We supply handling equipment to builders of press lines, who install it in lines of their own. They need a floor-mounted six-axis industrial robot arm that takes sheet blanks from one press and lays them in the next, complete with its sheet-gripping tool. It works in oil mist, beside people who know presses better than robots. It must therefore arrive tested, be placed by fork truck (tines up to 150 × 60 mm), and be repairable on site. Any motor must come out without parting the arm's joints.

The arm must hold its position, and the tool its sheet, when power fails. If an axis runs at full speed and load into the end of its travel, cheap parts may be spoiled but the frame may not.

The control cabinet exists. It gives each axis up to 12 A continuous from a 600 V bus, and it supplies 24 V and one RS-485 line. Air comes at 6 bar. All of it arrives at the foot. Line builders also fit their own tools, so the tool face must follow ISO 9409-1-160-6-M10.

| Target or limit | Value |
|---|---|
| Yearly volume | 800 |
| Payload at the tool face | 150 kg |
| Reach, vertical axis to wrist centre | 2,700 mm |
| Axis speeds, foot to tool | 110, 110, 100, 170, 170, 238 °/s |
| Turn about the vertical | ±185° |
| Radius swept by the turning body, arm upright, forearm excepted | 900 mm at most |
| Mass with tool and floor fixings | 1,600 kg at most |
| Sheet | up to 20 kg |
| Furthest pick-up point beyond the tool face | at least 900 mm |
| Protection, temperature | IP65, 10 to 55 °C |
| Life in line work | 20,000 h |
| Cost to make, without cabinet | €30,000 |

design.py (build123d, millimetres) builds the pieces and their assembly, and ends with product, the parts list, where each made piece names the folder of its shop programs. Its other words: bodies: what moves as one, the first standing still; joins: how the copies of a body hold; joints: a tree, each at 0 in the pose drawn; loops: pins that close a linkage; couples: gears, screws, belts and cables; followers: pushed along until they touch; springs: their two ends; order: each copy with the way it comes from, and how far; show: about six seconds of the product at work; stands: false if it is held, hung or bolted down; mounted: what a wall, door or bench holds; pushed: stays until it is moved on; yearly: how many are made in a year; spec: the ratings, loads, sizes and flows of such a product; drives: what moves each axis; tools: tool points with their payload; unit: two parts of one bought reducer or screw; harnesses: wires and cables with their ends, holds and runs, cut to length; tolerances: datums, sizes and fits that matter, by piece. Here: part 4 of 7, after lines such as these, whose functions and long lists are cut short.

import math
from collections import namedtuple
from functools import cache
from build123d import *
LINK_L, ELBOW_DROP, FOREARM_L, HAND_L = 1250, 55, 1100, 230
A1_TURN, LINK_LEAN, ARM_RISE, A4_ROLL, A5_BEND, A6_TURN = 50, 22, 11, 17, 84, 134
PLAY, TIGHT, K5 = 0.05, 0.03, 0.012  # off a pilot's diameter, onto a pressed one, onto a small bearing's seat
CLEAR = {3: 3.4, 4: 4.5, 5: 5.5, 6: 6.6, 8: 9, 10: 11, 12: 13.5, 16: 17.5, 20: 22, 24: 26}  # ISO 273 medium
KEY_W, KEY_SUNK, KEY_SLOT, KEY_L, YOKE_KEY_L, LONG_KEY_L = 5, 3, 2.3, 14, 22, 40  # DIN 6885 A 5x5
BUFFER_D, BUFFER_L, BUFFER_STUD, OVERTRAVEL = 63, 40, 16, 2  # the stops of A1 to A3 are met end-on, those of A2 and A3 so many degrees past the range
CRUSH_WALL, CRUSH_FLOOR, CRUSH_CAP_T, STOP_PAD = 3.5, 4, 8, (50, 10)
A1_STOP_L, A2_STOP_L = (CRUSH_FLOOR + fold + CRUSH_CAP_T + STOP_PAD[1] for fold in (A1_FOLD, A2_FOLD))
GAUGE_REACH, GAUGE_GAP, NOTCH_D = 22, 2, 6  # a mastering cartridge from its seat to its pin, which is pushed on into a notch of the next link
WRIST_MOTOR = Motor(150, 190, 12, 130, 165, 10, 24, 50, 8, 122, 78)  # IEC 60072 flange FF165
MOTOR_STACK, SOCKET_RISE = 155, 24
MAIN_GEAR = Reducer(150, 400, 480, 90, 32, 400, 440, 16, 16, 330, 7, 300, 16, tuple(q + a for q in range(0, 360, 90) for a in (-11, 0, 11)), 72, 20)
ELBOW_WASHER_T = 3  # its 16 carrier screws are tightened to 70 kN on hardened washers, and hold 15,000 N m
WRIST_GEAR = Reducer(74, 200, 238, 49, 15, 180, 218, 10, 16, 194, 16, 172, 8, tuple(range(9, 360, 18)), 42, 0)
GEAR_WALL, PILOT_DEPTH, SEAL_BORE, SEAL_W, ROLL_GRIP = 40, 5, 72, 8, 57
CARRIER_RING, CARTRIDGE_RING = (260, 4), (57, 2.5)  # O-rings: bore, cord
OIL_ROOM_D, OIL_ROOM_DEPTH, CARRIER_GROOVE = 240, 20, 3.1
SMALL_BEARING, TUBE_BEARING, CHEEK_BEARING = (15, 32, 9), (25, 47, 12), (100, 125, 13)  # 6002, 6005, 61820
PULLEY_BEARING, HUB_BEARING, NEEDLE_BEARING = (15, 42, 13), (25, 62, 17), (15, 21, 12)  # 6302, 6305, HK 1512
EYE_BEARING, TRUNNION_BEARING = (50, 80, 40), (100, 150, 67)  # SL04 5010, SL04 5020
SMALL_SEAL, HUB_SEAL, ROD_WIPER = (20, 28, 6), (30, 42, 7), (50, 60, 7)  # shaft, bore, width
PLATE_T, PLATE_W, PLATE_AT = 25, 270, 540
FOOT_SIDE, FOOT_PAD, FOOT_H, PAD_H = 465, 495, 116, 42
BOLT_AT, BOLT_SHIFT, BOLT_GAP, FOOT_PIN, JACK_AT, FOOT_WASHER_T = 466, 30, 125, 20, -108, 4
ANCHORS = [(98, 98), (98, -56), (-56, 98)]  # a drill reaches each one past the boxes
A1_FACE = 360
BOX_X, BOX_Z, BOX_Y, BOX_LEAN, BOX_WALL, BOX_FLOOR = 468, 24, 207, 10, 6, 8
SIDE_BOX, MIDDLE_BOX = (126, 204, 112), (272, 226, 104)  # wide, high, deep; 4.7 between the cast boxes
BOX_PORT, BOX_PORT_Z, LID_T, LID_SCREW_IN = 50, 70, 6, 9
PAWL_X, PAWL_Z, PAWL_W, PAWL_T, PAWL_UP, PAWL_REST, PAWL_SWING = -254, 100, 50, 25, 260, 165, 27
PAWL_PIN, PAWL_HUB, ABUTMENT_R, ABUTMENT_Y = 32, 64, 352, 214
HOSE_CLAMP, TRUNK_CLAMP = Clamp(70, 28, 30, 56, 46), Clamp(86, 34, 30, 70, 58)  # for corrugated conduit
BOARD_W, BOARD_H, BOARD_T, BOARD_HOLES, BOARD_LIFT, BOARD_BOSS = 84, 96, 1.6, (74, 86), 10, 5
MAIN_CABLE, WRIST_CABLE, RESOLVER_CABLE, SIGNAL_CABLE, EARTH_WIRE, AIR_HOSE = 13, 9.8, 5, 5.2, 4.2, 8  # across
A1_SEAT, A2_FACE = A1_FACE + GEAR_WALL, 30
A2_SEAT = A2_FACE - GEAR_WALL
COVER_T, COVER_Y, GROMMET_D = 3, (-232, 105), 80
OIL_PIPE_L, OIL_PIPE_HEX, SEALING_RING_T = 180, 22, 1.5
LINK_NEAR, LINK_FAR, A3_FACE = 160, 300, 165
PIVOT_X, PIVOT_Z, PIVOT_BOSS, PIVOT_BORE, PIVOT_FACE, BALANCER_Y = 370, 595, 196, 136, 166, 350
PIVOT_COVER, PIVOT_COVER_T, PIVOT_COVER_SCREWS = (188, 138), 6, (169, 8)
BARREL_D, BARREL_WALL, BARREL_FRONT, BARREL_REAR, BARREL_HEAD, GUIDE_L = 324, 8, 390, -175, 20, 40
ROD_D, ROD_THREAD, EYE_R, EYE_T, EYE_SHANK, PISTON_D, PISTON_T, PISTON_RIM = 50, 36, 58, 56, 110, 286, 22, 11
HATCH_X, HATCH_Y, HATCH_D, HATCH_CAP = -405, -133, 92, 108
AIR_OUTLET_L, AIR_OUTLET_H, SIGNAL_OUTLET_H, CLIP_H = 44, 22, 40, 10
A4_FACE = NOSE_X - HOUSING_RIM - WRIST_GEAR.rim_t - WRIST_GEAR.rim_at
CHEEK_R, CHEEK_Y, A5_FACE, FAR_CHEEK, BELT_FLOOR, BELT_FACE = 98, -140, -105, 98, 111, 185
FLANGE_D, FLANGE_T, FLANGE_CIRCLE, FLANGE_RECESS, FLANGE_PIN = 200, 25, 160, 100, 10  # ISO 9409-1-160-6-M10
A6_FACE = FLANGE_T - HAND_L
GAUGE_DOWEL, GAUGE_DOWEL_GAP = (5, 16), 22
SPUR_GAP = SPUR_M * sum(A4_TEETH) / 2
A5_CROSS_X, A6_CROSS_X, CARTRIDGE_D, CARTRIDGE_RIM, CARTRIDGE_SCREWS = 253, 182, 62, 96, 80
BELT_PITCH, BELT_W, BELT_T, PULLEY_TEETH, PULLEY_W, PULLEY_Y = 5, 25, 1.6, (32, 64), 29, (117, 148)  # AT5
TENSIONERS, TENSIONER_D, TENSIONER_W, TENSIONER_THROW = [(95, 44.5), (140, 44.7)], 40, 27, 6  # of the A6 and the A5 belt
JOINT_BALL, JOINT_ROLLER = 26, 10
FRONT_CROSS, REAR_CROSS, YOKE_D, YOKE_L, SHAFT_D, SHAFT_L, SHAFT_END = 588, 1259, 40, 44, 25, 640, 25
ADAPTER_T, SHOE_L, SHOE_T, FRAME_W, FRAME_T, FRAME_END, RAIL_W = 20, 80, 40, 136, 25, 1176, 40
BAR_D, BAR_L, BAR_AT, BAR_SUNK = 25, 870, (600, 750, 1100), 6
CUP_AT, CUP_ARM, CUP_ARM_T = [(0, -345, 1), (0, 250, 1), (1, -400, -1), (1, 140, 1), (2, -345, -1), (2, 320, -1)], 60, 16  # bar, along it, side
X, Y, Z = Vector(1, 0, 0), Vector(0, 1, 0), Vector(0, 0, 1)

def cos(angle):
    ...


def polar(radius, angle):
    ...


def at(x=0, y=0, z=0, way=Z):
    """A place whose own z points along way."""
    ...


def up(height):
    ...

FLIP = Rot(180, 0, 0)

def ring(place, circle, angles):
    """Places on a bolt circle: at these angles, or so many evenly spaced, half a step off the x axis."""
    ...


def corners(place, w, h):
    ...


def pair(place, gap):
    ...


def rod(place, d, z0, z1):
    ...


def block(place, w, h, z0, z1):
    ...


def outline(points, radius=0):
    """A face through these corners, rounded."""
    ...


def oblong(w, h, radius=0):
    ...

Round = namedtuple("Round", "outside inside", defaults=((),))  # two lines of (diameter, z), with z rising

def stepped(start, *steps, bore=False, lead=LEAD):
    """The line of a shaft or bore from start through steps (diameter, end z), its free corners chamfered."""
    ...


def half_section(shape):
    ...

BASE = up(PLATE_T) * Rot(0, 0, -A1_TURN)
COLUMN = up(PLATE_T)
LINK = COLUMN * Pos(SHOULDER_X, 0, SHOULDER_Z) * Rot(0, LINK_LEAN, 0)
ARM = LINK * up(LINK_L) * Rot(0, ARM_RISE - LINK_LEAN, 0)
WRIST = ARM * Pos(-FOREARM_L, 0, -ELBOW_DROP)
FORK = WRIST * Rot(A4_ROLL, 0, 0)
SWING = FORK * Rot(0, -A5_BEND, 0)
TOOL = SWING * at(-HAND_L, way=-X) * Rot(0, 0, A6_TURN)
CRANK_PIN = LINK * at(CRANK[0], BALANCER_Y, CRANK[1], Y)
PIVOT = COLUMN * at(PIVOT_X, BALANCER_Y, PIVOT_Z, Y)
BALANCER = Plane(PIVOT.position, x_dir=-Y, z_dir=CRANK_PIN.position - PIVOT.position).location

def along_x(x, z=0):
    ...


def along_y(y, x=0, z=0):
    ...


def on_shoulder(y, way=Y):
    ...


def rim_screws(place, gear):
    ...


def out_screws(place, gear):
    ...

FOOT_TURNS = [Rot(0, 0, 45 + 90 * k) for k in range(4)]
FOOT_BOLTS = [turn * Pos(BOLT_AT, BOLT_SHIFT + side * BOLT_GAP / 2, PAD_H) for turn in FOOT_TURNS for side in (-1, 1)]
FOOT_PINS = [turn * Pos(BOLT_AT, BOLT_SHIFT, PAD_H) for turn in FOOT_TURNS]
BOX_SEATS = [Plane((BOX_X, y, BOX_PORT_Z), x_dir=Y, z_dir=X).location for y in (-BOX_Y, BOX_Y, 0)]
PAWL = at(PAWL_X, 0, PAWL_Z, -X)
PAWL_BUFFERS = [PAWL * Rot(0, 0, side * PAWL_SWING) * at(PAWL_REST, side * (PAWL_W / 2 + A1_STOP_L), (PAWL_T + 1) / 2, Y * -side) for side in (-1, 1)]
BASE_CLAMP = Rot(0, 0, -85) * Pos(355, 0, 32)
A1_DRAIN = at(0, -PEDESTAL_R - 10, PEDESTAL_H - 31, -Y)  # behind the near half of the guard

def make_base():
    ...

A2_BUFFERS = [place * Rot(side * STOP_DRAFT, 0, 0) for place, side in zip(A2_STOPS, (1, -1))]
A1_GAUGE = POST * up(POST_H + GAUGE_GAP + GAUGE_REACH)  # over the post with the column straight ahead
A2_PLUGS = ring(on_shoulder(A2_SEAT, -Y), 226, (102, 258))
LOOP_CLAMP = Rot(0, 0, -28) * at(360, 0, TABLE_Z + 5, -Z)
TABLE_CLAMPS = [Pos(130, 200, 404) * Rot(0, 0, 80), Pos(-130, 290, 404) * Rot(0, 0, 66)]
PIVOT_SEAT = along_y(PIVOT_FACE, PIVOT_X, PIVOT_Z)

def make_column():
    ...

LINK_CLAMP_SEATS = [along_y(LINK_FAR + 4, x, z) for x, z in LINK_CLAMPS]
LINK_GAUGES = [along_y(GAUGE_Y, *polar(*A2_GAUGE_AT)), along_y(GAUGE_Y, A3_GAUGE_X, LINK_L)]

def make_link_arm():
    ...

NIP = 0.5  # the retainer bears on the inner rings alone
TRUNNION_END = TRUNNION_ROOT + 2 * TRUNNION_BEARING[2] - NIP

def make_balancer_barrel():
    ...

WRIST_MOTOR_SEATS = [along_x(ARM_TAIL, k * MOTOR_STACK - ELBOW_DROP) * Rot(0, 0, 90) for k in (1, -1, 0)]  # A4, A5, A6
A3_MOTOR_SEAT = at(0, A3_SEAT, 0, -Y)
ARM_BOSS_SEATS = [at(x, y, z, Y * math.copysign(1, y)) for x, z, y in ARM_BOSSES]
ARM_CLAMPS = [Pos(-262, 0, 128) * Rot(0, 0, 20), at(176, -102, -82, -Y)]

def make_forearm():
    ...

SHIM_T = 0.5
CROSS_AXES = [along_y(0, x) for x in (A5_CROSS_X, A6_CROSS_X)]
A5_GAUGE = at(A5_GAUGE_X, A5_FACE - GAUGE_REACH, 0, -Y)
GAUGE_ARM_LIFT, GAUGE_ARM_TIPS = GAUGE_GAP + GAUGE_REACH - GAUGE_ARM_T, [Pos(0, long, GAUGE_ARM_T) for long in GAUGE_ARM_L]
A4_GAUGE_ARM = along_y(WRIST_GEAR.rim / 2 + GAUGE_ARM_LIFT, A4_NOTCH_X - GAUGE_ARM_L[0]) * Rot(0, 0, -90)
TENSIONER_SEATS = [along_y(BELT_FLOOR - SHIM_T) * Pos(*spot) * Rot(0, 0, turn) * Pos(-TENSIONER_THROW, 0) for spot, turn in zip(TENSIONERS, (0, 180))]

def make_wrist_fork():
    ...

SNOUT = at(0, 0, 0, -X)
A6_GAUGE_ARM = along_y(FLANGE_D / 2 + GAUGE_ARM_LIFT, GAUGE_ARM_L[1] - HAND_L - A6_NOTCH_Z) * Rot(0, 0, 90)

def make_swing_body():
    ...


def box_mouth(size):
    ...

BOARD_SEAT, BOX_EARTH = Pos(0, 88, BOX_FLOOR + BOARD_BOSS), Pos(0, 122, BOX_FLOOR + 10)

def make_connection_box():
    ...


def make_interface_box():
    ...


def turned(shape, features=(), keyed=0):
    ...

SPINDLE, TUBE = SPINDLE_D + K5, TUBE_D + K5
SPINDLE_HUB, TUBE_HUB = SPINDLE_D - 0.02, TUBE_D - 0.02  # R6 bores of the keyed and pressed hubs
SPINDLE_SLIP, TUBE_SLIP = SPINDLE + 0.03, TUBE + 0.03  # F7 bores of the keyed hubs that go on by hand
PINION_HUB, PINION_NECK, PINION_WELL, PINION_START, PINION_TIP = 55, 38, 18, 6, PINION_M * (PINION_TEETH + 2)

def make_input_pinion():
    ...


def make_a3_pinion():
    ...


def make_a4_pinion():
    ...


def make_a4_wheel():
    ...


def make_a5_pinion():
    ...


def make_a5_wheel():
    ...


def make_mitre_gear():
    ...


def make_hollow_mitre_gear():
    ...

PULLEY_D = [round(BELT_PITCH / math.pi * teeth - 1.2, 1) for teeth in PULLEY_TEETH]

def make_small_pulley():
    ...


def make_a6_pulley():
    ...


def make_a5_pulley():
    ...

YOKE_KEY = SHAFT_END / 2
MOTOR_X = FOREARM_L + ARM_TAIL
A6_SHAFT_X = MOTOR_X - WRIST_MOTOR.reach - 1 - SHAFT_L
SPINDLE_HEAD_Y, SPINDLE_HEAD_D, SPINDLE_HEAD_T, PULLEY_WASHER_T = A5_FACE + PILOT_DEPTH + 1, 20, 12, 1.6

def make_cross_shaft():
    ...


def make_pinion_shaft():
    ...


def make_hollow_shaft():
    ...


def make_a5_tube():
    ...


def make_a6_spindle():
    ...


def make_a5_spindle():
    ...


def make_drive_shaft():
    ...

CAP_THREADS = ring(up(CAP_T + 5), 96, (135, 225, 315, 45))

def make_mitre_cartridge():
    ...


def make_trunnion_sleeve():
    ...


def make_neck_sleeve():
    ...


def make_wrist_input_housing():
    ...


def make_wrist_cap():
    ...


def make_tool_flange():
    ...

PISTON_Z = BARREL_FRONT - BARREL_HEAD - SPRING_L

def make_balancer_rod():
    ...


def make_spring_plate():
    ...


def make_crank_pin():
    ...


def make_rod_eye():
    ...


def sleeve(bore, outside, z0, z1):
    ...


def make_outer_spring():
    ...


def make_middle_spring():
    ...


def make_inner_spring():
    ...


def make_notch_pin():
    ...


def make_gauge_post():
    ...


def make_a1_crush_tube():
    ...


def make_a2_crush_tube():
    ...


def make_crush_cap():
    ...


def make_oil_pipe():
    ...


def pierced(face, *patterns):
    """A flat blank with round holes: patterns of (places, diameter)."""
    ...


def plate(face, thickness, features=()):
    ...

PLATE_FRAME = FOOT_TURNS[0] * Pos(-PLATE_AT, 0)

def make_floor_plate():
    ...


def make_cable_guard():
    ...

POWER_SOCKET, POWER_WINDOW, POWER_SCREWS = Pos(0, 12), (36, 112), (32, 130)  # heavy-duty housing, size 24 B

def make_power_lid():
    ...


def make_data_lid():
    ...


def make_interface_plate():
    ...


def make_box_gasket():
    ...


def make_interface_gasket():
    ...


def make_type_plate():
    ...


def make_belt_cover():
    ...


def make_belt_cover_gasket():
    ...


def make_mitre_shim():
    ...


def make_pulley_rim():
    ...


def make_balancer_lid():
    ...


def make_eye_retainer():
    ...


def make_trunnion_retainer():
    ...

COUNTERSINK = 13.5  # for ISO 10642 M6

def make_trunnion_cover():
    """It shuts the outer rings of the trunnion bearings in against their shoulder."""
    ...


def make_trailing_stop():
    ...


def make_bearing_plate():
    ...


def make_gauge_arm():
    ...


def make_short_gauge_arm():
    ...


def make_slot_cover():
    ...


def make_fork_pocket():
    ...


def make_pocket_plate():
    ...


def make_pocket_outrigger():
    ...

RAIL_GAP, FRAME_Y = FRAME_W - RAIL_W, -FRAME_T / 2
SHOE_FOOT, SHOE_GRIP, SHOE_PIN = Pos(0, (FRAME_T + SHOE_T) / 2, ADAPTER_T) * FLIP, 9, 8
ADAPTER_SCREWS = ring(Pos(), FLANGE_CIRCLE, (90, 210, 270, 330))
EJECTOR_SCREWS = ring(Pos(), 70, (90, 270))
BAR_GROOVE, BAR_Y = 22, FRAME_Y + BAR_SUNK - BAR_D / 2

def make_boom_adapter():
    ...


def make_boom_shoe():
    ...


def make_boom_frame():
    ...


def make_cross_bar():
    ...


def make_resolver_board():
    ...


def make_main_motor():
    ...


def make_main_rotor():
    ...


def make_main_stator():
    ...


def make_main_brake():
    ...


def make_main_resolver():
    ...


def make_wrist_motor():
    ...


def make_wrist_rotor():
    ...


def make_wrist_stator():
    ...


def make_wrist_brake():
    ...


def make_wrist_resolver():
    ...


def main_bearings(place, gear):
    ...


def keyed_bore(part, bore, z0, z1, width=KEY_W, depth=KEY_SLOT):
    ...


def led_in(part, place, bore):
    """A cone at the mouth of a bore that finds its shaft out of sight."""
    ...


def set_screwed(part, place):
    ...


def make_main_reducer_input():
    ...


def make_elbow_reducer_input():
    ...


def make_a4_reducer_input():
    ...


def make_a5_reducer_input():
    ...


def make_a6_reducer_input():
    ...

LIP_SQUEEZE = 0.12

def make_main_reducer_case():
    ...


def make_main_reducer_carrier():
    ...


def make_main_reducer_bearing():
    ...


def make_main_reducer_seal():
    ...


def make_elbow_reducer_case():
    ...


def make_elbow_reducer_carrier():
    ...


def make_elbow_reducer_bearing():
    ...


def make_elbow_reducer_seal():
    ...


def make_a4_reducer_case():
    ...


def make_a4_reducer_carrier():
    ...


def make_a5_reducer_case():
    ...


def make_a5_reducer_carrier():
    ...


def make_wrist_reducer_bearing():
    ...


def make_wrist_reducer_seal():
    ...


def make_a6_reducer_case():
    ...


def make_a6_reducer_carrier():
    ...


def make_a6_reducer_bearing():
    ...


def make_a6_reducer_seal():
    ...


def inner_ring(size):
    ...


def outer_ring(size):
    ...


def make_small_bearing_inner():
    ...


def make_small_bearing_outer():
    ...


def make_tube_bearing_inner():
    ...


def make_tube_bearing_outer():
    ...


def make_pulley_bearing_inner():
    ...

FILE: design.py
def make_pulley_bearing_outer():
    return outer_ring(PULLEY_BEARING)


def make_hub_bearing_inner():
    return inner_ring(HUB_BEARING)


def make_hub_bearing_outer():
    return outer_ring(HUB_BEARING)


def make_cheek_bearing_inner():
    return inner_ring(CHEEK_BEARING)


def make_cheek_bearing_outer():
    return outer_ring(CHEEK_BEARING)


def make_eye_bearing_inner():
    return inner_ring(EYE_BEARING)


def make_eye_bearing_outer():
    return outer_ring(EYE_BEARING)


def make_trunnion_bearing_inner():
    return inner_ring(TRUNNION_BEARING)


def make_trunnion_bearing_outer():
    return outer_ring(TRUNNION_BEARING)


def lip_seal(shaft, bore, width):
    lip = shaft - LIP_SQUEEZE * (bore - shaft)
    return turned(Round(stepped(0, (bore + 0.3, width)), [(shaft + 1, 0), (lip, 2), (lip, 4), (shaft + 1, width)]))


def make_shaft_seal():
    return lip_seal(PINION_HUB, SEAL_BORE, SEAL_W)


def make_small_seal():
    return lip_seal(*SMALL_SEAL)


def make_hub_seal():
    return lip_seal(*HUB_SEAL)


def make_rod_wiper():
    return lip_seal(*ROD_WIPER)


def o_ring(bore, cord):
    with BuildPart() as seal:
        Torus((bore + cord) / 2, cord / 2)
    return seal.part


def make_carrier_o_ring():
    return o_ring(*CARRIER_RING)


def make_cartridge_o_ring():
    return o_ring(*CARTRIDGE_RING)


def make_sealing_ring():
    return sleeve(16.2, 20, 0, SEALING_RING_T)


def make_needle_bearing():
    """Cup, cage and needles are drawn as one."""
    return sleeve(SPINDLE + 0.04, NEEDLE_BEARING[1], 0, NEEDLE_BEARING[2])


def make_rod_guide():
    """Pressing closes its bore by 0.06, which leaves 0.07 on the chromed rod."""
    return sleeve(ROD_D + 0.11, ROD_WIPER[1] + 0.07, 0, GUIDE_L)


def parallel_key(long):
    with BuildPart() as key:
        with BuildSketch(Plane.XY.offset(-KEY_SUNK)):
            SlotOverall(long, KEY_W)
        extrude(amount=KEY_W)
    return key.part


def make_key():
    return parallel_key(KEY_L)


def make_yoke_key():
    return parallel_key(YOKE_KEY_L)


def make_long_key():
    return parallel_key(LONG_KEY_L)


def yoke(bore, *key):
    """The outer half of a plunging universal joint: its two tracks lie on x, its hub toward +z."""
    with BuildPart() as half:
        revolve(half_section(Round(stepped(-9, (YOKE_D, YOKE_L)))), Axis.Z)
        add([rod(Pos(), JOINT_BALL + PLAY, -9, JOINT_BALL / 2 + 0.1), block(Pos(), YOKE_D + 2, JOINT_ROLLER + 0.3, -9, 9)], mode=Mode.SUBTRACT)
    return keyed_bore(half.part, bore, YOKE_L - SHAFT_END - 0.5, YOKE_L, *key)


def make_wrist_yoke():
    return led_in(yoke(SPINDLE_SLIP), up(YOKE_L), SPINDLE_SLIP)


YOKE_SCREW, COUPLING_SCREW = (at(0.01 - YOKE_D / 2, 0, z, -X) for z in (YOKE_L - YOKE_KEY, 1 + YOKE_KEY))  # opposite the motor's key


def make_motor_yoke():
    return set_screwed(yoke(WRIST_MOTOR.shaft + 0.03, WRIST_MOTOR.key, 3.3), YOKE_SCREW)


def make_joint_head():
    with BuildPart() as head:
        Sphere(JOINT_BALL / 2, rotation=(0, 0, 90))
        add([rod(Pos(), 16, 0, 16), rod(Pos(), 28, 15, YOKE_L), rod(along_x(0), JOINT_ROLLER, 1 - YOKE_D / 2, YOKE_D / 2 - 1)])
    return keyed_bore(head.part, SPINDLE_HUB, YOKE_L - SHAFT_END - 0.5, YOKE_L)


def make_spindle_coupling():
    blank = keyed_bore(turned(Round(stepped(-SHAFT_END - 1, (36, SHAFT_END)))), SPINDLE_HUB, 0, SHAFT_END)
    return led_in(keyed_bore(blank, SPINDLE_SLIP, -SHAFT_END - 1, -0.5), up(-SHAFT_END - 1) * FLIP, SPINDLE_SLIP)


def make_motor_coupling():
    blank = keyed_bore(turned(Round(stepped(-SHAFT_END, (YOKE_D, SHAFT_END + 1)))), SPINDLE_HUB, -SHAFT_END, 0)
    return set_screwed(keyed_bore(blank, WRIST_MOTOR.shaft + 0.03, 0.5, SHAFT_END + 1, WRIST_MOTOR.key, 3.3), COUPLING_SCREW)


def belt(centres, roller):
    """Its back runs on the tension roller; the teeth are left off."""
    def loop(more):
        wheels = [(Vector(), PULLEY_D[1] / 2 + more), (X * centres, PULLEY_D[0] / 2 + more), (Vector(roller), more - BELT_T - TENSIONER_D / 2 - 0.03)]
        spans = list(zip(wheels, [*wheels[1:], wheels[0]]))
        angles = [math.degrees(math.atan2((b - a).Y, (b - a).X) - math.acos((r - q) / (b - a).length)) for (a, r), (b, q) in spans]
        edges = []
        for ((a, r), (b, q)), onto, off in zip(spans, [angles[-1], *angles], angles):
            wrap = (off - onto) % math.copysign(360, r)
            edges.append(Edge.make_three_point_arc(*(a + Vector(polar(r, onto + wrap * k / 2)) for k in range(3))))
            edges.append(Edge.make_line(a + Vector(polar(r, off)), b + Vector(polar(q, off))))
        return Face(Wire(edges))

    with BuildPart() as piece:
        extrude(loop(BELT_T), BELT_W, Z)
        extrude(loop(0.03), BELT_W, Z, mode=Mode.SUBTRACT)
    return piece.part


def make_a5_belt():
    return belt(A5_CROSS_X, TENSIONERS[1])


def make_a6_belt():
    return belt(A6_CROSS_X, TENSIONERS[0])


ROLLER_Z = PULLEY_Y[0] + (PULLEY_W - TENSIONER_W) / 2 - BELT_FLOOR + SHIM_T
ROLLER_TOP, ROLLER_RACE, TENSIONER_GRIP, TENSIONER_LIFT = ROLLER_Z + TENSIONER_W, 28, 16, PULLEY_Y[1] - PULLEY_Y[0]


def make_tensioner_hub():
    race = stepped(ROLLER_Z, (ROLLER_RACE, ROLLER_Z + 2), (ROLLER_RACE + 4, ROLLER_TOP - 2), (ROLLER_RACE, ROLLER_TOP), lead=0.3)
    with BuildPart() as hub:
        add([Pos(TENSIONER_THROW, 0) * turned(Round(race)), rod(Pos(), 14, 0, ROLLER_Z + 1)])
        add([rod(Pos(), CLEAR[6], 0, TENSIONER_GRIP), rod(Pos(), 11, TENSIONER_GRIP, ROLLER_TOP)], mode=Mode.SUBTRACT)
        extrude(Pos(2 * TENSIONER_THROW, 0, TENSIONER_GRIP) * hexagon(6), TENSIONER_W, mode=Mode.SUBTRACT)  # for the key that sets the tension
    return hub.part


def make_tensioner_roller():
    steps = [(ROLLER_RACE + PLAY, ROLLER_Z, ROLLER_Z + 1.9), (ROLLER_RACE + 4 + PLAY, ROLLER_Z + 1.9, ROLLER_TOP - 1.9), (ROLLER_RACE + PLAY, ROLLER_TOP - 1.9, ROLLER_TOP)]
    return turned(Round(stepped(ROLLER_Z, (TENSIONER_D, ROLLER_TOP)), [(d, z) for d, *ends in steps for z in ends]))


def make_tensioner_spacer():
    return sleeve(CLEAR[6], 14, 0, TENSIONER_LIFT)


# ================================================================ bought: stops, plugs and fittings
def make_stop_buffer():
    return turned(Round(stepped(-BUFFER_STUD, (12, 0), (BUFFER_D, BUFFER_L), lead=1)))


def make_stop_pad():
    return turned(Round(stepped(-10, (8, 0), STOP_PAD, lead=1)))


def make_wrist_buffer():
    return turned(Round(stepped(-10, (8, 0), (30, 10), lead=1)))


def make_zero_gauge():
    with BuildPart() as gauge:
        revolve(half_section(Round(stepped(-GAUGE_REACH, (3, -16), (8, -10), (12, 0), (18, 22), lead=1))), Axis.Z)
        extrude(hexagon(20), 7)
    return gauge.part


def make_oil_plug():
    with BuildPart() as plug:
        revolve(half_section(Round(stepped(-12, (16, 0), (24, 3)))), Axis.Z)
        extrude(up(3) * hexagon(19), 8)
    return plug.part


def make_drain_valve():
    with BuildPart() as valve:
        revolve(half_section(Round(stepped(-12, (16, 0), (24, 3), (18, 34)))), Axis.Z)
        extrude(up(3) * hexagon(22), 9)
    return valve.part


def make_filler_plug():
    with BuildPart() as plug:
        revolve(half_section(Round(stepped(-12, (16, 0), (26, 5), lead=1))), Axis.Z)
        extrude(up(-2) * hexagon(8), 8, mode=Mode.SUBTRACT)
    return plug.part


def make_grease_plug():
    with BuildPart() as plug:
        revolve(half_section(Round(stepped(-8, (10, 0), (14, 4)))), Axis.Z)
        extrude(up(-1) * hexagon(5), 5, mode=Mode.SUBTRACT)
    return plug.part


def blanking_plug(hole, head, wall):
    return turned(Round([(hole - 2, -wall - 4), (hole + 1.2, -wall - 1), (hole + 1.2, -wall), (hole, -wall), (hole, 0), (head, 0), (head, 1.5), (head - 4, 3)]))


CAP_SQUEEZE = 1.6


def make_hatch_cap():
    with BuildPart() as cap:
        revolve(half_section(Round(stepped(-12, (HATCH_D + CAP_SQUEEZE, 0), (HATCH_CAP, 3), lead=1))), Axis.Z)
        add(rod(Pos(), HATCH_D - 8, -12, 0), mode=Mode.SUBTRACT)
    return cap.part


def make_pivot_cap():
    dome = [(PIVOT_BORE - 2, -16), (PIVOT_BORE + 2 * CAP_SQUEEZE, -12), (PIVOT_BORE + 2 * CAP_SQUEEZE, 0), (PIVOT_BOSS - 2, 0), (PIVOT_BOSS - 6, 5), (PIVOT_BOSS - 24, 10), (110, 14), (40, 15)]
    with BuildPart() as cap:
        revolve(half_section(Round(dome)), Axis.Z)
        add(rod(Pos(), PIVOT_BORE - 16, -16, 9), mode=Mode.SUBTRACT)
    return cap.part


def make_blind_grommet():
    return blanking_plug(GROMMET_D - 10, GROMMET_D + 4, COVER_T)


# Each cable has a hole of its own in its box's grommet: place, diameter
POWER_HOLES = [*zip(ring(Pos(), 31, (270, 30, 150, 330, 210, 90)), [MAIN_CABLE] * 3 + [WRIST_CABLE] * 3), (Pos(), EARTH_WIRE)]
DATA_HOLES = [(place, RESOLVER_CABLE) for place in ring(Pos(), 28, (210, 150, 270, 90, 330, 30))]
INTERFACE_HOLES = list(zip(pair(Pos(), 20), (AIR_HOSE, SIGNAL_CABLE)))


def cable_grommet(holes):
    seat = BOX_PORT + 2.5
    with BuildPart() as grommet:
        revolve(half_section(Round([(BOX_PORT - 1, 0), (seat, 2), (seat, BOX_FLOOR), (BOX_PORT + 10, BOX_FLOOR), (BOX_PORT + 10, BOX_FLOOR + 3)])), Axis.Z)
        add([rod(place, d, 0, BOX_FLOOR + 3) for place, d in holes], mode=Mode.SUBTRACT)
    return grommet.part


def make_power_grommet():
    return cable_grommet(POWER_HOLES)


def make_data_grommet():
    return cable_grommet(DATA_HOLES)


def make_interface_grommet():
    return cable_grommet(INTERFACE_HOLES)


def make_port_plug():
    return blanking_plug(32, 38, LID_T)


def clamp_half(clamp):
    with BuildPart() as half:
        extrude(oblong(clamp.wide, clamp.thick, 5), clamp.high)
        add([rod(along_y(0, 0, clamp.high), clamp.bore, -clamp.thick, clamp.thick),
             *(rod(place, CLEAR[6], 0, clamp.high) for place in pair(Pos(), clamp.gap))], mode=Mode.SUBTRACT)
    return half.part


def make_trunk_clamp():
    return clamp_half(TRUNK_CLAMP)


def make_hose_clamp():
    return clamp_half(HOSE_CLAMP)


def make_power_socket():
    with BuildPart() as socket:
        extrude(oblong(44, 140, 4), 4)
        extrude(oblong(43, 118, 5), 28)
        extrude(oblong(POWER_WINDOW[0] - 2, POWER_WINDOW[1] - 2, 3), -LID_T - 2)
        add([rod(at(0, y, 12, X), 8, -31, 31) for y in (-40, 40)])
        add([block(place, 2.5, 22, 6, 40) for place in corners(Pos(), 60, 80)])  # latch levers
        add([rod(place, CLEAR[4], 0, 4) for place in corners(Pos(), *POWER_SCREWS)], mode=Mode.SUBTRACT)
    return socket.part


GLAND, GLAND_L, DATA_SOCKET_L = at(0, -55, 62, -Y), 34, 28


def make_power_plug():
    with BuildPart() as hood:
        extrude(up(20) * oblong(56, 126, 6), 76, taper=2)
        fillet(hood.edges().group_by(Axis.Z)[-1], 3)
        add(rod(GLAND, 36, 0, GLAND_L))
        extrude(up(20) * oblong(43, 118, 5), 8, mode=Mode.SUBTRACT)
    return hood.part


def bulkhead(body, length):
    with BuildPart() as fitting:
        revolve(half_section(Round(stepped(-18, (20, 0), (body, length), lead=1))), Axis.Z)
        extrude(hexagon(30), 6)
    return fitting.part


def make_data_socket():
    return bulkhead(26, DATA_SOCKET_L)


def make_signal_socket():
    return bulkhead(14, 20)


def make_air_inlet():
    with BuildPart() as inlet:
        add(bulkhead(16, 34))
        add(rod(Pos(), 6, -18, 34), mode=Mode.SUBTRACT)
    return inlet.part


def make_air_outlet():
    with BuildPart() as outlet:
        revolve(half_section(Round(stepped(-8, (8, 0), (16, SIGNAL_OUTLET_H + 9)))), Axis.Z)
        add([rod(along_x(0, z), 14, -AIR_OUTLET_L / 2, AIR_OUTLET_L / 2) for z in (AIR_OUTLET_H, SIGNAL_OUTLET_H)])
        add(rod(along_x(0, AIR_OUTLET_H), 6, -AIR_OUTLET_L / 2, AIR_OUTLET_L / 2), mode=Mode.SUBTRACT)
    return outlet.part


def make_hose_clip():
    with BuildPart() as clip:
        revolve(half_section(Round(stepped(-6, (6, 0), (18, 2 * CLIP_H + 6)))), Axis.Z)
        add([rod(along_x(0, CLIP_H), AIR_HOSE, -10, 10), rod(along_x(0, 2 * CLIP_H), SIGNAL_CABLE, -10, 10)], mode=Mode.SUBTRACT)
    return clip.part


EARTH_COLLAR = 8


def make_earth_stud():
    with BuildPart() as stud:
        extrude(hexagon(13), EARTH_COLLAR)
        add([rod(Pos(), 8, -10, 0), rod(Pos(), 6, 0, EARTH_COLLAR + 9)])
        extrude(up(EARTH_COLLAR + 1) * hexagon(10), 5)  # its nut, on the ring terminal
    return stud.part


def make_board_post():
    with BuildPart() as post:
        extrude(hexagon(5.5), BOARD_LIFT)
        add(rod(Pos(), 3, -6, 0))
        add(rod(Pos(), 3, BOARD_LIFT - 7, BOARD_LIFT), mode=Mode.SUBTRACT)
    return post.part


CUP_CLAMP = along_y(8, -24, CUP_ARM_T / 2)


def make_cup_arm():
    with BuildPart() as arm:
        with BuildSketch():
            Circle(BAR_D / 2 + 5)
            add(outline([(-31, -8), (CUP_ARM + 11, -8), (CUP_ARM + 11, 8), (-31, 8)], 2))
            Circle(BAR_D / 2, mode=Mode.SUBTRACT)
            with Locations((-25, 0)):
                Rectangle(30, 2, mode=Mode.SUBTRACT)  # clamping slit
        extrude(amount=CUP_ARM_T)
        add([rod(along_y(0, CUP_ARM, CUP_ARM_T / 2), 8.2, -8, 8), rod(CUP_CLAMP, CLEAR[5], -8, 0), rod(CUP_CLAMP, 5, -16, 0)], mode=Mode.SUBTRACT)
    return arm.part


def make_suction_cup():
    bellows = [(8, -28), (8, 0), (16, 0), (16, 10), (12, 10), (12, 42), (30, 44), (52, 54), (36, 62), (56, 74), (56, 76)]
    return turned(Round(bellows, [(4, bellows[0][1]), (4, 66), (32, 66), (51, 76)]))


EJECTOR_SIZE = (36, 90, 28)


def make_vacuum_ejector():
    with BuildPart() as ejector:
        extrude(oblong(*EJECTOR_SIZE[:2], 4), EJECTOR_SIZE[2])
        add(rod(Pos(), 30, EJECTOR_SIZE[2], EJECTOR_SIZE[2] + 14))  # vacuum switch
        add([rod(place, CLEAR[5], 0, EJECTOR_SIZE[2]) for place in EJECTOR_SCREWS], mode=Mode.SUBTRACT)
    return ejector.part


# ================================================================ bought: fasteners
CAP_HEAD = {3: (5.5, 2.5), 4: (7, 3), 5: (8.5, 4), 6: (10, 5), 8: (13, 6), 10: (16, 8), 12: (18, 10), 16: (24, 14), 24: (36, 19)}  # ISO 4762: head, key
NUT = {8: (13, 6.8), 20: (30, 18), 36: (55, 31)}  # ISO 4032: across flats, height


def hexagon(across):
    return outline([polar(across / 2 / cos(30), a) for a in range(0, 360, 60)])


def cap_screw(size, length):
    head, key = CAP_HEAD[size]
    with BuildPart() as screw:
        revolve(half_section(Round([(size - 1.2, -length), (size, 0.6 - length), (size, 0), (head, 0), (head, 0.9 * size), (head - 0.18 * size, size)])), Axis.Z)
        extrude(up(0.45 * size) * hexagon(key), size, mode=Mode.SUBTRACT)
    return screw.part


def button_screw(length):
    with BuildPart() as screw:
        revolve(half_section(Round([(4.8, -length), (6, 0.6 - length), (6, 0), (10.5, 0), (10.5, 0.5), (9.5, 1.3), (7.4, 2.5), (4.6, 3.3)])), Axis.Z)
        extrude(up(1.2) * hexagon(4), 3, mode=Mode.SUBTRACT)
    return screw.part


def make_guard_screw():
    return button_screw(12)


def make_ear_screw():
    return button_screw(12)


def make_pulley_screw_with_thread_lock():
    return button_screw(16)


def make_pulley_washer():
    return sleeve(6.4, 20, 0, PULLEY_WASHER_T)


def make_foot_washer():
    return sleeve(25, 44, 0, FOOT_WASHER_T)


def make_elbow_washer():
    return sleeve(17, 30, 0, ELBOW_WASHER_T)


def make_cover_screw_with_thread_lock():
    with BuildPart() as screw:
        revolve(half_section(Round([(4.8, -20), (6, -19.4), (6, 3 - COUNTERSINK / 2), (12, 6 - COUNTERSINK / 2), (12, 0)])), Axis.Z)
        extrude(hexagon(4), -2.5, mode=Mode.SUBTRACT)
    return screw.part


def grub_screw(size):
    with BuildPart() as screw:
        revolve(half_section(Round(stepped(-8, (size, 0)))), Axis.Z)
        extrude(hexagon(size / 2), -size / 2, mode=Mode.SUBTRACT)
    return screw.part


def make_thread_plug():
    return grub_screw(8)


def make_oil_screw_with_thread_sealant():
    return grub_screw(8)


def make_set_screw_with_thread_lock():
    return grub_screw(6)


def nut(size, height=0):
    return plate(pierced(hexagon(NUT[size][0]), ([Pos()], size)), height or NUT[size][1])


def pin(d, length):
    return turned(Round(stepped(0, (d, length))))


def make_pawl_screw():
    with BuildPart() as screw:
        revolve(half_section(Round(stepped(-28, (24, 0), (PAWL_PIN - 2 * PLAY, PAWL_T + 1), (45, PAWL_T + 18)))), Axis.Z)
        extrude(up(PAWL_T + 8) * hexagon(17), 10, mode=Mode.SUBTRACT)
    return screw.part


def make_nut_m8():
    return nut(8)


def make_anchor_nut():
    return nut(20)


def make_rod_nut():
    return nut(ROD_THREAD)


def make_panel_nut():
    return nut(20, 5)


def make_anchor_stud():
    return pin(20, PLATE_T + 22)


def make_locating_pin():
    return pin(FOOT_PIN, 55)


def make_flange_pin():
    return pin(FLANGE_PIN, 24)


def make_shoe_pin():
    return pin(SHOE_PIN, 20)


def make_gauge_dowel():
    return pin(*GAUGE_DOWEL)


def make_screw_m8x25_with_thread_lock():
    return cap_screw(8, 25)


def make_screw_m24x70():
    return cap_screw(24, 70)


def make_screw_m16x65():
    return cap_screw(16, 65)


def make_screw_m16x40():
    return cap_screw(16, 40)


def make_screw_m6x80():
    return cap_screw(6, 80)


def make_screw_m6x65():
    return cap_screw(6, 65)


def make_screw_m10x70_with_thread_lock():
    return cap_screw(10, 70)


def make_screw_m12x35():
    return cap_screw(12, 35)


def make_screw_m12x50():
    return cap_screw(12, 50)


def make_screw_m16x35_with_thread_lock():
    return cap_screw(16, 35)


def make_screw_m16x40_with_thread_lock():
    return cap_screw(16, 40)


def make_screw_m6x16():
    return cap_screw(6, 16)


def make_screw_m8x30():
    return cap_screw(8, 30)


def make_screw_m8x25():
    return cap_screw(8, 25)


def make_painted_screw_m10x35():
    return cap_screw(10, 35)


def make_screw_m6x25():
    return cap_screw(6, 25)


def make_painted_screw_m8x55():
    return cap_screw(8, 55)


def make_screw_m6x25_with_thread_lock():
    return cap_screw(6, 25)


def make_screw_m6x60_with_thread_lock():
    return cap_screw(6, 60)


def make_screw_m5x16():
    return cap_screw(5, 16)


def make_screw_m10x80():
    return cap_screw(10, 80)


def make_painted_screw_m10x50():
    return cap_screw(10, 50)


def make_screw_m10x30():
    return cap_screw(10, 30)


def make_screw_m8x20():
    return cap_screw(8, 20)


def make_screw_m3x6():
    return cap_screw(3, 6)


def make_screw_m4x8():
    return cap_screw(4, 8)


def make_screw_m8x16():
    return cap_screw(8, 16)


def make_screw_m16x45():
    return cap_screw(16, 45)


def make_screw_m10x25_with_thread_lock():
    return cap_screw(10, 25)


def make_screw_m10x35():
    return cap_screw(10, 35)


def make_screw_m10x45():
    return cap_screw(10, 45)


def make_screw_m8x40():
    return cap_screw(8, 40)


def make_screw_m5x35():
    return cap_screw(5, 35)


# ================================================================ where the drives and small parts stand in the product
A1_GEAR, A2_GEAR, A3_GEAR = COLUMN * up(A1_FACE), COLUMN * on_shoulder(A2_FACE, -Y), LINK * along_y(A3_FACE, 0, LINK_L)
A1_CASE, A2_CASE, A3_CASE = BASE * up(A1_FACE), LINK * at(0, A2_FACE, 0, -Y), ARM * along_y(A3_FACE)
A4_GEAR, A5_GEAR, A6_GEAR = FORK * at(A4_FACE, way=-X), FORK * at(0, A5_FACE, 0, -Y), TOOL * up(-FLANGE_T)
A4_CASE, A5_CASE, A6_CASE = WRIST * at(A4_FACE, way=-X), SWING * at(0, A5_FACE, 0, -Y), SWING * at(A6_FACE, way=-X)
A1_MOTOR, A2_MOTOR, A3_MOTOR = COLUMN * up(A1_SEAT), COLUMN * on_shoulder(A2_SEAT, -Y), ARM * A3_MOTOR_SEAT
A4_MOTOR, A5_MOTOR, A6_MOTOR = (ARM * seat for seat in WRIST_MOTOR_SEATS)
WRIST_AXIS, FORK_AXIS, BEND_AXIS, SWING_AXIS, SNOUT_AXIS = WRIST * along_x(0), FORK * along_x(0), FORK * along_y(0), SWING * along_y(0), SWING * SNOUT
A5_CROSS, A6_CROSS = (FORK * axis for axis in CROSS_AXES)
A6_TENSIONER, A5_TENSIONER = FORK * TENSIONER_SEATS[0], FORK * TENSIONER_SEATS[1] * up(TENSIONER_LIFT)
A6_ROLLER, A5_ROLLER = (place * Pos(TENSIONER_THROW, 0) for place in (A6_TENSIONER, A5_TENSIONER))
A4_PINION_AXIS = WRIST * along_x(0, SPUR_GAP) * Rot(0, 0, 90)
A5_PINION_AXIS = WRIST * along_x(0, -SPUR_GAP) * Rot(0, 0, 90)
A5_CROSS_SHAFT = A5_CROSS * Rot(0, 0, A4_ROLL)  # the fork's roll has turned it on the tube's mitre gear
CARDAN_ANGLE = math.degrees(math.atan2(MOTOR_STACK - SPUR_GAP, REAR_CROSS - FRONT_CROSS))
CARDAN_L = math.hypot(MOTOR_STACK - SPUR_GAP, REAR_CROSS - FRONT_CROSS)
A4_CARDAN = A4_PINION_AXIS * up(FRONT_CROSS) * Rot(CARDAN_ANGLE, 0, 0)
A5_CARDAN = A5_PINION_AXIS * up(FRONT_CROSS) * Rot(-CARDAN_ANGLE, 0, 0)
CARDAN_SHAFT = up((CARDAN_L - SHAFT_L) / 2)
A6_SHAFT = FORK_AXIS * up(A6_SHAFT_X)
EYE = Plane(CRANK_PIN.position, x_dir=CRANK_PIN.position - PIVOT.position, z_dir=Y).location
PISTON = BALANCER * up(PISTON_Z)
TRUNNION = BALANCER * along_x(TRUNNION_END + NIP)
STOP_SEATS = [*(BASE * seat for seat in PAWL_BUFFERS), *(COLUMN * seat for seat in A2_BUFFERS)]
STOP_CAPS = [seat * up(long - STOP_PAD[1]) for seat, long in zip(STOP_SEATS, (A1_STOP_L, A1_STOP_L, A2_STOP_L, A2_STOP_L))]
OIL_PIPES = [COLUMN * seat * up(SEALING_RING_T) for seat in A2_PLUGS]
POWER_BOX, DATA_BOX, INTERFACE_BOX = (BASE * seat for seat in BOX_SEATS)
POWER_LID, DATA_LID = (box * box_mouth(SIDE_BOX) for box in (POWER_BOX, DATA_BOX))
INTERFACE_LID = INTERFACE_BOX * box_mouth(MIDDLE_BOX)
BOARD = DATA_BOX * BOARD_SEAT * up(BOARD_LIFT)
FLOOR_PLATES = [BASE * turn * Pos(0, BOLT_SHIFT, -PLATE_T) * PLATE_FRAME.inverse() for turn in FOOT_TURNS]
ANCHOR_SEATS = [place * Pos(*p, PLATE_T) for place in FLOOR_PLATES for p in ANCHORS]
TRUNK_CLAMPS = [BASE * BASE_CLAMP, COLUMN * LOOP_CLAMP]
HOSE_CLAMPS = [*(COLUMN * p for p in TABLE_CLAMPS), *(LINK * p for p in LINK_CLAMP_SEATS), *(ARM * p for p in ARM_CLAMPS)]
WRIST_SCREWS = rim_screws(A4_CASE * up(-WRIST_GEAR.rim_at), WRIST_GEAR)
BOOM_SCREWS = [TOOL * seat * up(ADAPTER_T) for seat in ADAPTER_SCREWS]
AIR_OUTLET = ARM * ARM_BOSS_SEATS[2]
HOSE_CLIP = FORK * at(0, CHEEK_Y, 0, -Y) * CAP_THREADS[0] * Rot(0, 0, -15)
GAUGE_ARMS = [FORK * A4_GAUGE_ARM, SWING * A6_GAUGE_ARM]
GAUGES = [COLUMN * A1_GAUGE, *(LINK * seat for seat in LINK_GAUGES), GAUGE_ARMS[0] * GAUGE_ARM_TIPS[0], FORK * A5_GAUGE, GAUGE_ARMS[1] * GAUGE_ARM_TIPS[1]]  # A1 to A6
MOTOR_YOKES = [motor * up(REAR_CROSS - MOTOR_X) for motor in (A4_MOTOR, A5_MOTOR)]
SET_SCREWS = [*(place * YOKE_SCREW for place in MOTOR_YOKES), A6_SHAFT * up(SHAFT_L) * COUPLING_SCREW]
BARS = [TOOL * at(0, BAR_Y, z, X) for z in BAR_AT]
CUP_ARMS = [TOOL * Plane((x + side * CUP_ARM_T / 2, BAR_Y, BAR_AT[bar]), x_dir=Z * side, z_dir=X * -side).location for bar, x, side in CUP_AT]
CUPS = [arm * along_y(8, CUP_ARM, CUP_ARM_T / 2) for arm in CUP_ARMS]
BAR_SCREWS = [place for z in BAR_AT for place in pair(TOOL * along_y(FRAME_T / 2, 0, z), RAIL_GAP)]


if __name__ == "__main__":
    base = make_base()
    column = make_column()
    link_arm = make_link_arm()
    forearm = make_forearm()
    wrist_fork = make_wrist_fork()
    swing_body = make_swing_body()
    balancer_barrel = make_balancer_barrel()
    connection_box = make_connection_box()
    interface_box = make_interface_box()
    wrist_input_housing = make_wrist_input_housing()
    wrist_cap = make_wrist_cap()
    belt_cover = make_belt_cover()
    floor_plate = make_floor_plate()
    cable_guard = make_cable_guard()
    fork_pocket = make_fork_pocket()
    pocket_plate = make_pocket_plate()
    pocket_outrigger = make_pocket_outrigger()
    balancer_lid = make_balancer_lid()
    power_lid = make_power_lid()
    data_lid = make_data_lid()
    interface_plate = make_interface_plate()
    slot_cover = make_slot_cover()
    box_gasket = make_box_gasket()
    interface_gasket = make_interface_gasket()
    belt_cover_gasket = make_belt_cover_gasket()
    input_pinion = make_input_pinion()
    a4_pinion = make_a4_pinion()
    a4_wheel = make_a4_wheel()
    a5_pinion = make_a5_pinion()
    a5_wheel = make_a5_wheel()
    mitre_gear = make_mitre_gear()
    hollow_mitre_gear = make_hollow_mitre_gear()
    small_pulley = make_small_pulley()
    a5_pulley = make_a5_pulley()
    a6_pulley = make_a6_pulley()
    mitre_cartridge = make_mitre_cartridge()
    trunnion_sleeve = make_trunnion_sleeve()
    neck_sleeve = make_neck_sleeve()
    spring_plate = make_spring_plate()
    cross_shaft = make_cross_shaft()
    pinion_shaft = make_pinion_shaft()
    hollow_shaft = make_hollow_shaft()
    a5_tube = make_a5_tube()
    a5_spindle = make_a5_spindle()
    a6_spindle = make_a6_spindle()

    drive_shaft = make_drive_shaft()
    crank_pin = make_crank_pin()
    tool_flange = make_tool_flange()
    balancer_rod = make_balancer_rod()
    rod_eye = make_rod_eye()
    gauge_post = make_gauge_post()
    gauge_arm = make_gauge_arm()
    short_gauge_arm = make_short_gauge_arm()
    notch_pin = make_notch_pin()
    bearing_plate = make_bearing_plate()
    trailing_stop = make_trailing_stop()
    eye_retainer = make_eye_retainer()
    trunnion_retainer = make_trunnion_retainer()
    pulley_rim = make_pulley_rim()
    mitre_shim = make_mitre_shim()
    outer_spring = make_outer_spring()
    middle_spring = make_middle_spring()
    inner_spring = make_inner_spring()
    boom_adapter = make_boom_adapter()
    boom_frame = make_boom_frame()
    cross_bar = make_cross_bar()
    boom_shoe = make_boom_shoe()
    resolver_board = make_resolver_board()
    main_motor = make_main_motor()
    main_stator = make_main_stator()
    main_rotor = make_main_rotor()
    main_brake = make_main_brake()
    main_resolver = make_main_resolver()
    wrist_motor = make_wrist_motor()
    wrist_stator = make_wrist_stator()
    wrist_rotor = make_wrist_rotor()
    wrist_brake = make_wrist_brake()
    wrist_resolver = make_wrist_resolver()
    main_reducer_case = make_main_reducer_case()
    main_reducer_carrier = make_main_reducer_carrier()
    main_reducer_bearing = make_main_reducer_bearing()
    main_reducer_seal = make_main_reducer_seal()
    elbow_reducer_case = make_elbow_reducer_case()
    elbow_reducer_carrier = make_elbow_reducer_carrier()
    elbow_reducer_bearing = make_elbow_reducer_bearing()
    elbow_reducer_seal = make_elbow_reducer_seal()
    a4_reducer_case = make_a4_reducer_case()
    a4_reducer_carrier = make_a4_reducer_carrier()
    wrist_reducer_bearing = make_wrist_reducer_bearing()
    wrist_reducer_seal = make_wrist_reducer_seal()
    a5_reducer_case = make_a5_reducer_case()
    a5_reducer_carrier = make_a5_reducer_carrier()
    a6_reducer_case = make_a6_reducer_case()
    a6_reducer_carrier = make_a6_reducer_carrier()
    a6_reducer_bearing = make_a6_reducer_bearing()
    a6_reducer_seal = make_a6_reducer_seal()
    main_reducer_input = make_main_reducer_input()
    elbow_reducer_input = make_elbow_reducer_input()
    a4_reducer_input = make_a4_reducer_input()
    a5_reducer_input = make_a5_reducer_input()
    a6_reducer_input = make_a6_reducer_input()
    small_bearing_inner = make_small_bearing_inner()
    small_bearing_outer = make_small_bearing_outer()
    tube_bearing_inner = make_tube_bearing_inner()
    tube_bearing_outer = make_tube_bearing_outer()
    pulley_bearing_inner = make_pulley_bearing_inner()
    pulley_bearing_outer = make_pulley_bearing_outer()
    hub_bearing_inner = make_hub_bearing_inner()
    hub_bearing_outer = make_hub_bearing_outer()
    cheek_bearing_inner = make_cheek_bearing_inner()
    cheek_bearing_outer = make_cheek_bearing_outer()
    eye_bearing_inner = make_eye_bearing_inner()
    eye_bearing_outer = make_eye_bearing_outer()
    trunnion_bearing_inner = make_trunnion_bearing_inner()
    trunnion_bearing_outer = make_trunnion_bearing_outer()
    wrist_yoke = make_wrist_yoke()
    motor_yoke = make_motor_yoke()
    joint_head = make_joint_head()
    shaft_seal = make_shaft_seal()
    small_seal = make_small_seal()
    hub_seal = make_hub_seal()
    rod_wiper = make_rod_wiper()
    needle_bearing = make_needle_bearing()
    rod_guide = make_rod_guide()
    key = make_key()
    yoke_key = make_yoke_key()
    long_key = make_long_key()
    spindle_coupling = make_spindle_coupling()
    motor_coupling = make_motor_coupling()
    a5_belt = make_a5_belt()
    a6_belt = make_a6_belt()
    stop_buffer = make_stop_buffer()
    wrist_buffer = make_wrist_buffer()
    zero_gauge = make_zero_gauge()
    oil_plug = make_oil_plug()
    pivot_cap = make_pivot_cap()
    hatch_cap = make_hatch_cap()
    blind_grommet = make_blind_grommet()
    port_plug = make_port_plug()
    trunk_clamp = make_trunk_clamp()
    hose_clamp = make_hose_clamp()
    power_socket = make_power_socket()
    power_plug = make_power_plug()
    data_socket = make_data_socket()
    air_inlet = make_air_inlet()
    earth_stud = make_earth_stud()
    hose_clip = make_hose_clip()
    air_outlet = make_air_outlet()
    board_post = make_board_post()
    cup_arm = make_cup_arm()
    suction_cup = make_suction_cup()
    vacuum_ejector = make_vacuum_ejector()
    pawl_screw = make_pawl_screw()
    tensioner_hub = make_tensioner_hub()
    tensioner_roller = make_tensioner_roller()
    tensioner_spacer = make_tensioner_spacer()
    power_grommet = make_power_grommet()
    data_grommet = make_data_grommet()
    interface_grommet = make_interface_grommet()
    signal_socket = make_signal_socket()
    drain_valve = make_drain_valve()
    ear_screw = make_ear_screw()
    pulley_screw_with_thread_lock = make_pulley_screw_with_thread_lock()
    set_screw_with_thread_lock = make_set_screw_with_thread_lock()
    pulley_washer = make_pulley_washer()
    foot_washer = make_foot_washer()
    shoe_pin = make_shoe_pin()
    screw_m10x35 = make_screw_m10x35()
    guard_screw = make_guard_screw()
    thread_plug = make_thread_plug()
    filler_plug = make_filler_plug()
    nut_m8 = make_nut_m8()
    anchor_nut = make_anchor_nut()
    rod_nut = make_rod_nut()
    panel_nut = make_panel_nut()
    anchor_stud = make_anchor_stud()
    locating_pin = make_locating_pin()
    flange_pin = make_flange_pin()
    screw_m24x70 = make_screw_m24x70()
    screw_m16x65 = make_screw_m16x65()
    screw_m16x40 = make_screw_m16x40()
    screw_m6x80 = make_screw_m6x80()
    screw_m6x65 = make_screw_m6x65()
    screw_m10x70_with_thread_lock = make_screw_m10x70_with_thread_lock()
    screw_m12x35 = make_screw_m12x35()
    screw_m12x50 = make_screw_m12x50()
    screw_m16x35_with_thread_lock = make_screw_m16x35_with_thread_lock()
    screw_m16x40_with_thread_lock = make_screw_m16x40_with_thread_lock()
    screw_m6x16 = make_screw_m6x16()
    screw_m8x30 = make_screw_m8x30()
    screw_m8x25 = make_screw_m8x25()
    painted_screw_m10x35 = make_painted_screw_m10x35()
    screw_m6x25 = make_screw_m6x25()
    painted_screw_m8x55 = make_painted_screw_m8x55()
    screw_m6x25_with_thread_lock = make_screw_m6x25_with_thread_lock()
    screw_m6x60_with_thread_lock = make_screw_m6x60_with_thread_lock()
    screw_m5x16 = make_screw_m5x16()
    screw_m10x80 = make_screw_m10x80()
    painted_screw_m10x50 = make_painted_screw_m10x50()
    screw_m10x30 = make_screw_m10x30()
    screw_m8x20 = make_screw_m8x20()
    screw_m3x6 = make_screw_m3x6()
    screw_m4x8 = make_screw_m4x8()
    screw_m8x16 = make_screw_m8x16()
    screw_m16x45 = make_screw_m16x45()
    screw_m10x25_with_thread_lock = make_screw_m10x25_with_thread_lock()
    screw_m10x45 = make_screw_m10x45()
    screw_m8x40 = make_screw_m8x40()
    screw_m5x35 = make_screw_m5x35()
    a1_crush_tube = make_a1_crush_tube()
    a2_crush_tube = make_a2_crush_tube()
    crush_cap = make_crush_cap()
    stop_pad = make_stop_pad()
    a3_pinion = make_a3_pinion()
    oil_pipe = make_oil_pipe()
    sealing_ring = make_sealing_ring()
    type_plate = make_type_plate()
    trunnion_cover = make_trunnion_cover()
    cover_screw_with_thread_lock = make_cover_screw_with_thread_lock()
    carrier_o_ring = make_carrier_o_ring()
    cartridge_o_ring = make_cartridge_o_ring()
    grease_plug = make_grease_plug()
    elbow_washer = make_elbow_washer()
    oil_screw_with_thread_sealant = make_oil_screw_with_thread_sealant()
    gauge_dowel = make_gauge_dowel()
    screw_m8x25_with_thread_lock = make_screw_m8x25_with_thread_lock()

    assembly = Compound(children=[
        *[place * floor_plate for place in FLOOR_PLATES],  # Floor plate
        *[place * anchor_stud for place in [seat * up(-PLATE_T) for seat in ANCHOR_SEATS]],  # Anchor stud
        *[place * anchor_nut for place in ANCHOR_SEATS],  # Anchor nut
        BASE * FOOT_PINS[0] * up(-PAD_H - PLATE_T) * locating_pin,  # Locating pin-1
        BASE * FOOT_PINS[2] * up(-PAD_H - PLATE_T) * locating_pin,  # Locating pin-2
        BASE * base,  # Base-1
        BASE * A1_DRAIN * drain_valve,  # Drain valve-1
        *[place * foot_washer for place in [BASE * seat for seat in FOOT_BOLTS]],  # Foot washer
        *[place * screw_m24x70 for place in [BASE * seat * up(FOOT_WASHER_T) for seat in FOOT_BOLTS]],  # Screw M24x70
        BASE * PAWL * Rot(0, 0, PAWL_SWING) * up(0.5) * trailing_stop,  # Trailing stop-1
        BASE * PAWL * pawl_screw,  # Pawl screw-1
        *[place * a1_crush_tube for place in STOP_SEATS[:2]],  # A1 crush tube
        *[place * a2_crush_tube for place in STOP_SEATS[2:]],  # A2 crush tube
        *[place * crush_cap for place in STOP_CAPS],  # Crush cap
        *[place * stop_pad for place in STOP_CAPS],  # Stop pad
        A1_CASE * main_reducer_case,  # Main reducer case-1
        *[place * main_reducer_bearing for place in main_bearings(A1_CASE, MAIN_GEAR)],  # Main reducer bearing
        A1_CASE * main_reducer_seal,  # Main reducer seal-1
        A1_GEAR * main_reducer_carrier,  # Main reducer carrier-1
        A1_GEAR * main_reducer_input,  # Main reducer input-1
        *[place * screw_m16x40 for place in rim_screws(A1_CASE * up(-MAIN_GEAR.sink - MAIN_GEAR.rim_at), MAIN_GEAR)],  # Screw M16x40
        TRUNK_CLAMPS[0] * trunk_clamp,  # Trunk clamp-1
        TRUNK_CLAMPS[0] * up(2 * TRUNK_CLAMP.high) * FLIP * trunk_clamp,  # Trunk clamp-2
        *[place * screw_m6x80 for place in pair(TRUNK_CLAMPS[0] * up(2 * TRUNK_CLAMP.high), TRUNK_CLAMP.gap)],  # Screw M6x80
        COLUMN * column,  # Column-1
        COLUMN * PIVOT_SEAT * up(-2 * TRUNNION_BEARING[2]) * trunnion_bearing_inner,  # Trunnion bearing inner-1
        COLUMN * PIVOT_SEAT * up(-2 * TRUNNION_BEARING[2]) * trunnion_bearing_outer,  # Trunnion bearing outer-1
        COLUMN * PIVOT_SEAT * up(-TRUNNION_BEARING[2]) * trunnion_bearing_inner,  # Trunnion bearing inner-2
        COLUMN * PIVOT_SEAT * up(-TRUNNION_BEARING[2]) * trunnion_bearing_outer,  # Trunnion bearing outer-2
        COLUMN * PIVOT_SEAT * trunnion_cover,  # Trunnion cover-1
        *[place * cover_screw_with_thread_lock for place in ring(COLUMN * PIVOT_SEAT * up(PIVOT_COVER_T), *PIVOT_COVER_SCREWS)],  # Cover screw with thread lock
        *[place * carrier_o_ring for place in [gear * up(CARRIER_GROOVE / 2) for gear in (A1_GEAR, A2_GEAR)]],  # Carrier O-ring
        TRUNK_CLAMPS[1] * trunk_clamp,  # Trunk clamp-3
        HOSE_CLAMPS[0] * hose_clamp,  # Hose clamp-1
        HOSE_CLAMPS[1] * hose_clamp,  # Hose clamp-2
        TRUNK_CLAMPS[1] * up(2 * TRUNK_CLAMP.high) * FLIP * trunk_clamp,  # Trunk clamp-4
        *[place * screw_m6x80 for place in pair(TRUNK_CLAMPS[1] * up(2 * TRUNK_CLAMP.high), TRUNK_CLAMP.gap)],  # Screw M6x80
        HOSE_CLAMPS[0] * up(2 * HOSE_CLAMP.high) * FLIP * hose_clamp,  # Hose clamp-3
        *[place * screw_m6x65 for place in pair(HOSE_CLAMPS[0] * up(2 * HOSE_CLAMP.high), HOSE_CLAMP.gap)],  # Screw M6x65
        HOSE_CLAMPS[1] * up(2 * HOSE_CLAMP.high) * FLIP * hose_clamp,  # Hose clamp-4
        *[place * screw_m6x65 for place in pair(HOSE_CLAMPS[1] * up(2 * HOSE_CLAMP.high), HOSE_CLAMP.gap)],  # Screw M6x65
        *[place * screw_m16x65 for place in out_screws(A1_MOTOR, MAIN_GEAR)],  # Screw M16x65
        A1_MOTOR * up(-PILOT_DEPTH - 2 * SEAL_W) * shaft_seal,  # Shaft seal-1
        A1_MOTOR * main_motor,  # Main motor-1
        A1_MOTOR * main_stator,  # Main stator-1
